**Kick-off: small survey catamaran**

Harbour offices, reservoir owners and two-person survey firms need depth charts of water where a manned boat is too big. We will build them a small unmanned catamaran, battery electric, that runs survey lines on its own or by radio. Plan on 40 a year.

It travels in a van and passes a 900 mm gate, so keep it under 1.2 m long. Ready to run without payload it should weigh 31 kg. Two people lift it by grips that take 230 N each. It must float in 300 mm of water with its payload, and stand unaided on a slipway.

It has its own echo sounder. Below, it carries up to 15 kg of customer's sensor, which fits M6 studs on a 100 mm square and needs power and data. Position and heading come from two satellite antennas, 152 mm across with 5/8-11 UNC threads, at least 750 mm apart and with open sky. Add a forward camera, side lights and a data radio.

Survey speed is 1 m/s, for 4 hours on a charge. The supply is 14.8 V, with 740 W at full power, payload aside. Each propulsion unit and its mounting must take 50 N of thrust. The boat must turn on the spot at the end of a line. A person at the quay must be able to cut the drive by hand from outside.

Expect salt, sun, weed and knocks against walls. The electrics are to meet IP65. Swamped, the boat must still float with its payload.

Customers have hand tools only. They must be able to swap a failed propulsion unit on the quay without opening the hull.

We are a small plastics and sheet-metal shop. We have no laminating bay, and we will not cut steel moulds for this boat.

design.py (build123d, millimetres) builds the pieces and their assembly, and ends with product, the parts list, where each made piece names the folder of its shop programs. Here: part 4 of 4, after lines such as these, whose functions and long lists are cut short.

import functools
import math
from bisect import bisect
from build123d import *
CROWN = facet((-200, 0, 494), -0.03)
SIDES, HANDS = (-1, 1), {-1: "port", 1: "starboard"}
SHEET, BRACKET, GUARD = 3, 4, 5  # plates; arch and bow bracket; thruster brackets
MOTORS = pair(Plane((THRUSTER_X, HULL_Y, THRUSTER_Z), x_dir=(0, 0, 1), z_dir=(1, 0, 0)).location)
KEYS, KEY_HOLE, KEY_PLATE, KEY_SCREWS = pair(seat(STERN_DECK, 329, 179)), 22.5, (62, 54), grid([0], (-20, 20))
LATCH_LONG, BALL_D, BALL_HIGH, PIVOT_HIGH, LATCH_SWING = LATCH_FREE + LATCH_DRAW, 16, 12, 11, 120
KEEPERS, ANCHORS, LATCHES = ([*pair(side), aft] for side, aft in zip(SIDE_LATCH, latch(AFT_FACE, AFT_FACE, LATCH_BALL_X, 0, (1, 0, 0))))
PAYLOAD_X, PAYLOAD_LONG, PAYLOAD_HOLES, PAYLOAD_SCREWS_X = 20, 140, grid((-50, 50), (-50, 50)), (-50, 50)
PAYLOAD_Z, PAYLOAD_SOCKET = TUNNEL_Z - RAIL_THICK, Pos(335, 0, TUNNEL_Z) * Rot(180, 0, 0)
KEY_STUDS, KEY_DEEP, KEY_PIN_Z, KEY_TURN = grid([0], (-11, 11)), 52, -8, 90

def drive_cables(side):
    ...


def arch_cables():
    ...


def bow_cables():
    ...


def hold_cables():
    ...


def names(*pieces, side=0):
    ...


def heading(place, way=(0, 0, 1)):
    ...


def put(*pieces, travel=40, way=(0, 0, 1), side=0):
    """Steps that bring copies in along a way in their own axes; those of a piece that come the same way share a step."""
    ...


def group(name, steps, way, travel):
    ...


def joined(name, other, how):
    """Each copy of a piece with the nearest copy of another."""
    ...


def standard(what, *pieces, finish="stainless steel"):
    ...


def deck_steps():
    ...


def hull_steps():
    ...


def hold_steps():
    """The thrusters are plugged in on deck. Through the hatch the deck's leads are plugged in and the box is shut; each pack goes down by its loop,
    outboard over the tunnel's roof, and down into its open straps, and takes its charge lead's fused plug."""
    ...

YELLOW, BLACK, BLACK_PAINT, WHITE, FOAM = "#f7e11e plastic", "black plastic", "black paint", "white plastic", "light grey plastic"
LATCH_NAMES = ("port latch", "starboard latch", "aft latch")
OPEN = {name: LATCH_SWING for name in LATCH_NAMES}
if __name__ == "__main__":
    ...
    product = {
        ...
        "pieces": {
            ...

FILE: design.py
            **standard("ISO4762 M6x25", "Handle screw", "Foot screw"), **standard("ISO4762 M6x30", "Stop screw"),
            **standard("ISO4762 M4x12", "Lid screw"), **standard("ISO4762 M3x16", "Nose screw"),
            **standard("ISO7380 M6x20", "Rail screw"), **standard("ISO7380 M6x12", "Equipment plate screw"), **standard("ISO7380 M6x10", "Payload plate screw"),
            **standard("ISO7380 M5x20", "Arch foot screw", "Camera screw"), **standard("ISO7380 M5x16", "Crossbar screw"), **standard("ISO7380 M5x12", "Switch screw", "Lamp screw"),
            **standard("ISO7380 M4x16", "Cap screw"), **standard("ISO7380 M4x12", "Light bracket screw"), **standard("ISO7380 M4x8", "Box screw"), **standard("ISO7380 M3x10", "Pad screw"),
            **standard("ISO7380 M3x8", "Tail screw", "Propeller screw", "Controller screw"), **standard("ISO7380 M3x6", "Board screw"),
            **standard("ISO10642 M3x8", "Arm screw"), **standard("ISO4026 M3x4", "Collar screw"), **standard("ISO4026 M8x30", "Transom stud"), **standard("DIN6799 4", "Shaft clip"),
            **standard("ISO7089 M6", "Foot washer", "Handle washer"), **standard("ISO7089 M5", "Shaft washer"), **standard("DIN1587 M8", "Transom nut"),
            **standard("ISO10511 M4", "Anchor nut", "Keeper nut", "Light bracket nut"), **standard("ISO7040 M5", "Arch foot nut", "Crossbar nut"), **standard("ISO7040 M6", "Handle nut"),
            **standard("ISO4035 M12x1.5", "Mount nut"), **standard("ISO4035 M16x1.5", "Socket nut", "Charge socket nut", "Payload socket nut"), **standard("ISO4035 M20x1.5", "Vent nut", "Gland nut"),
            **standard("INSERT M3x6", "Pad insert", "Tail insert", "Nose insert", finish="brass"), **standard("INSERT M3x4", "Arm insert", finish="brass"),
            **standard("CLINCH M4", "Box nut"), **standard("CLINCH M3", "Controller nut"), **standard("STUD M6x16", "Payload stud"),
            **standard("ISO7089 M4", "Anchor washer", "Keeper washer"), **standard("NYLON M8", "Transom washer", finish=WHITE), **standard("ISO2338 4x6", "Dowel"),
        },
        "bodies": {
            "frame": ["Hull-1"],
            **{f"{hand} propeller": names("Rotor", "Shaft", f"{hand.title()} propeller", "Propeller screw", "Shaft clip", "Thrust washer", "Shaft washer", "Collar", "Collar screw", side=side)
               for side, hand in HANDS.items()},
            **{f"{hand} key": names("Isolator key", side=side) for side, hand in HANDS.items()},
            **{name: [copy] for name, copy in zip(LATCH_NAMES, names("Latch strap"))},
            "hatch": names("Hatch", "Hatch rib", "Hatch spine", "Hatch seal", "Latch keeper", "Keeper washer", "Keeper nut", "Vent", "Vent nut"),
        },
        # Screws, studs and dome nuts without a nylon insert are locked with a cyanoacrylate made for plastics, never an anaerobic one, which crazes ASA;
        # those that clamp plastics take 0.15 N m (M3), 0.5 N m (M4) or 1.5 N m (M5 and larger), and the deck caps' screws only squeeze their sponge as drawn.
        # Shells, coaming, ribs, spines, saddles and knees are primed and bonded with methacrylate
        "joins": [
            *(pair for name in ("Deck", "Fender", "Float", "Side float", "Echo sounder", "Bilge probe", "Keel saddle", "Plate post", "Transom knee", "Lead clip")
              for pair in joined(name, "Hull", "glue")),
            *(pair for name in ("Fender", "Coaming", "Type plate", "Handle backing plate", "Arch backing plate", "Cap backing ring", "Cap gasket", "Camera backing ring", "Receiver aerial")
              for pair in joined(name, "Deck", "glue")),
            *joined("Bow float", "Float", "glue")[:2], *([*names("Bow float", side=side), "glue"] for side in SIDES),
            *joined("Hatch seal", "Hatch", "glue"), *joined("Hatch rib", "Hatch", "glue"), *joined("Hatch spine", "Hatch", "glue"),
            *joined("Stator", "Motor base", "glue"), *joined("Thrust washer", "Rotor", "glue"),
            *joined("Transom stud", "Knee insert", "glue"),
            # the modules lie on heat-conducting adhesive pads: their 20 W pass through the box's floor into the equipment plate, 12 K above the hold's air
            *(pair for name in ("Computer", "Autopilot", "GNSS receiver", "Data radio", "Control receiver") for pair in joined(name, "Electronics box", "glue")),
            # these fittings are held by their screws or nuts, and are bedded with them in a sealant that fills the holes and keeps the water out
            *(pair for name in ("Handle", "Latch anchor", "Switch plate", "Isolator", "Deck socket", "Bow bracket", "Port arch leg", "Starboard arch leg")
              for pair in joined(name, "Deck", "glue")),
            *(pair for name in ("Keel foot", "Port thruster bracket", "Starboard thruster bracket", "Payload rail", "Payload socket") for pair in joined(name, "Hull", "glue")),
            *joined("Latch keeper", "Hatch", "glue"), *joined("Vent", "Hatch", "glue"), *joined("Camera", "Bow bracket", "glue"),
            *joined("Dowel", "Hull", "press"), *joined("Shaft bush", "Motor base", "press"), *joined("Shaft", "Rotor", "press"), *joined("Handle cover", "Handle", "press"),
            # the knurled inserts are melted in
            *joined("Arm insert", "Motor base", "press"), *joined("Nose insert", "Motor base", "press"), *joined("Pad insert", "Duct", "press"), *joined("Tail insert", "Tail cone", "press"),
            *joined("Saddle insert", "Keel saddle", "press"), *joined("Knee insert", "Transom knee", "press"),
            *joined("Payload stud", "Payload plate", "press"),
            *joined("Box nut", "Equipment plate", "press"), *joined("Controller nut", "Equipment plate", "press"),
            # the straps are drawn tight by their cam buckles
            *joined("Battery strap", "Battery", "tie"), *joined("Battery strap", "Battery tray", "tie"),
            *([tie, f"{hand.title()} thruster bracket-1", "tie"] for side, hand in HANDS.items() for tie in names("Cable tie", side=side)),
        ],
        "joints": [
            *({"name": f"{hand} propeller", "type": "hinge", "on": "frame", "moves": f"{hand} propeller", "at": list(motor.position), "axis": [1, 0, 0]}
              for hand, motor in zip(HANDS.values(), MOTORS)),
            *({"name": f"{hand} key", "type": "hinge", "on": "frame", "moves": f"{hand} key", "at": list(key.position), "axis": heading(key), "range": [0, KEY_TURN],
               "holds_by": names("Isolator key", "Isolator", side=side)} for (side, hand), key in zip(HANDS.items(), KEYS)),
            # a hand stretches the rubber strap out of its keeper before it swings
            *({"name": name, "type": "hinge", "on": "frame", "moves": name, "at": list(place.position), "axis": heading(place, (0, 1, 0)), "range": [0, LATCH_SWING],
               "holds_by": [f"Latch strap-{k}", f"Latch keeper-{k}"]} for k, (name, place) in enumerate(zip(LATCH_NAMES, LATCHES), 1)),
            # the hatch lifts off: the ends of its ribs and spines guide it over its last few millimetres into the coaming
            {"name": "hatch", "type": "slide", "on": "frame", "moves": "hatch", "at": list(CROWN.origin), "axis": [0, 0, 1], "range": [0, 160], "after": OPEN, "comes_out": True,
             "holds_by": "hand"},
        ],
        "drives": [{"joint": f"{hand} propeller", "by": names("Stator", "Rotor", side=side), "rated": 0.5, "peak": 0.8, "speed": 21000} for side, hand in HANDS.items()],
        "tools": [{"on": "Payload plate-1", "at": [PAYLOAD_X, 0, PAYLOAD_Z - SHEET], "payload_kg": 15}],
        "balances": True,  # it floats, with the waterline at z 192 light and 236 loaded; ashore it stands on its feet
        # Rails   14.8 V pack bus, 56 A running and 84 A at most, which either pack gives alone: two 50 Ah packs, each with its own 100 A fuse, on 16 mm2 leads
        #             and through a 120 A ideal diode, so that neither feeds the other
        #         16.8 V charging, 10 A a pack: 15 A socket under the hatch, clipped lead of 2 x 1.5 mm2, 15 A fuse in its plug on the pack
        #         14.8 V drives, 48 A running and 76 A at most: bus, 100 A port key on 16 mm2 (the stop: it cuts both drives), and for each motor a 50 A fuse, 6 mm2 leads
        #             and a speed controller that is limited to 38 A and set not to brake
        #         14.8 V electronics, 2.6 A: bus, starboard key, 7.5 A fuse, two-core lead to J1 of the power board
        #         14.8 V payload, 5 A: bus, starboard key, 7.5 A fuse, two-core lead to the payload socket
        #         14.8 V lamps, from the board, each with a fuse and a switch of its own: side lights (J5), bow lamp (J7)
        #         5 V from the board, 0.9 of 3 A: control receiver (J2), autopilot (J3), which feeds the GNSS receiver
        #         12 V from the board, 1.5 of 5 A, held from 9 V at the packs upward: computer (J4), which feeds camera and sounder; data radio (J8)
        # Loads   each motor, 24 A running and 38 A at most (31 A in a phase): cable 3 x 2.5 mm2 for 125 C, out by the nose cone's slot and along the ties to its plug on the stern deck;
        #             from that socket a like cable to a keyed plug on its controller; throttle pulses from the autopilot
        #         side lights: two-core leads through the deck plugs; bow lamp: two-core lead through the bow gland; the autopilot switches them by J3
        #         antennas: coax, from the bow through the gland, from the arch through the starboard plug, from the control receiver's aerial under the foredeck
        #         computer: Ethernet to camera, payload socket and data radio, which sends the video ashore; sounder; position and time pulse from the GNSS receiver
        #         bilge probes: in parallel on J6; pack voltage and bilge alarm reach the autopilot by J3, the current by a lead from the fuse block
        # The deck's leads are made fast to its fittings before it is glued on; their other ends are plugged in through the hatch. No two of the board's plugs are alike.
        # The arch's deck sockets, its plugs, and the charge and payload sockets have solder cups: each is wired on the bench, after its leads are through their holes
        "cables": [*drive_cables(-1), *drive_cables(1), *arch_cables(), *bow_cables(), *hold_cables()],
        # The fender and the hatch seal are laid round their edges from the coil, and the straps, which lie open until the packs are in, are drawn shut
        "order": [
            *hull_steps(), *group("deck", deck_steps(), (0, 0, 1), 120), {"put": ["Fender-1"], "in_place": "wound"}, *hold_steps(),
            *group("hatch", [*put("Hatch"), *put("Hatch spine", "Hatch rib", way=(0, -1, 0)), {"put": ["Hatch seal-1"], "in_place": "wound"},
                             *put("Latch keeper", "Keeper washer", "Keeper nut", "Vent", "Vent nut")], (0, 0, 1), 160),
        ],
        "show": [
            {"light": True, "seconds": 0.3},
            {"move": {"port propeller": 1440, "starboard propeller": -1440}, "seconds": 2, "steady": True},
            {"move": {"port propeller": 2160, "starboard propeller": -720}, "seconds": 1.2, "steady": True},
            {"move": {"port key": KEY_TURN, "starboard key": KEY_TURN}, "seconds": 0.5},
            {"move": OPEN, "seconds": 0.8},
            {"move": {"hatch": 160}, "seconds": 1.4},
        ],
        "carries": [{"on": ["Payload plate-1"], "newtons": 150}],
        "spec": {"size": [None, 776, None], "grams": 31000, "volts": 14.8, "watts": 740, "ip": 65, "run_hours": 4,
                 "loads": [*({"on": handle, "newtons": 230, "way": [0, 0, 1]} for handle in names("Handle")), *({"on": duct, "newtons": 50, "way": [-1, 0, 0]} for duct in names("Duct"))]},
    }
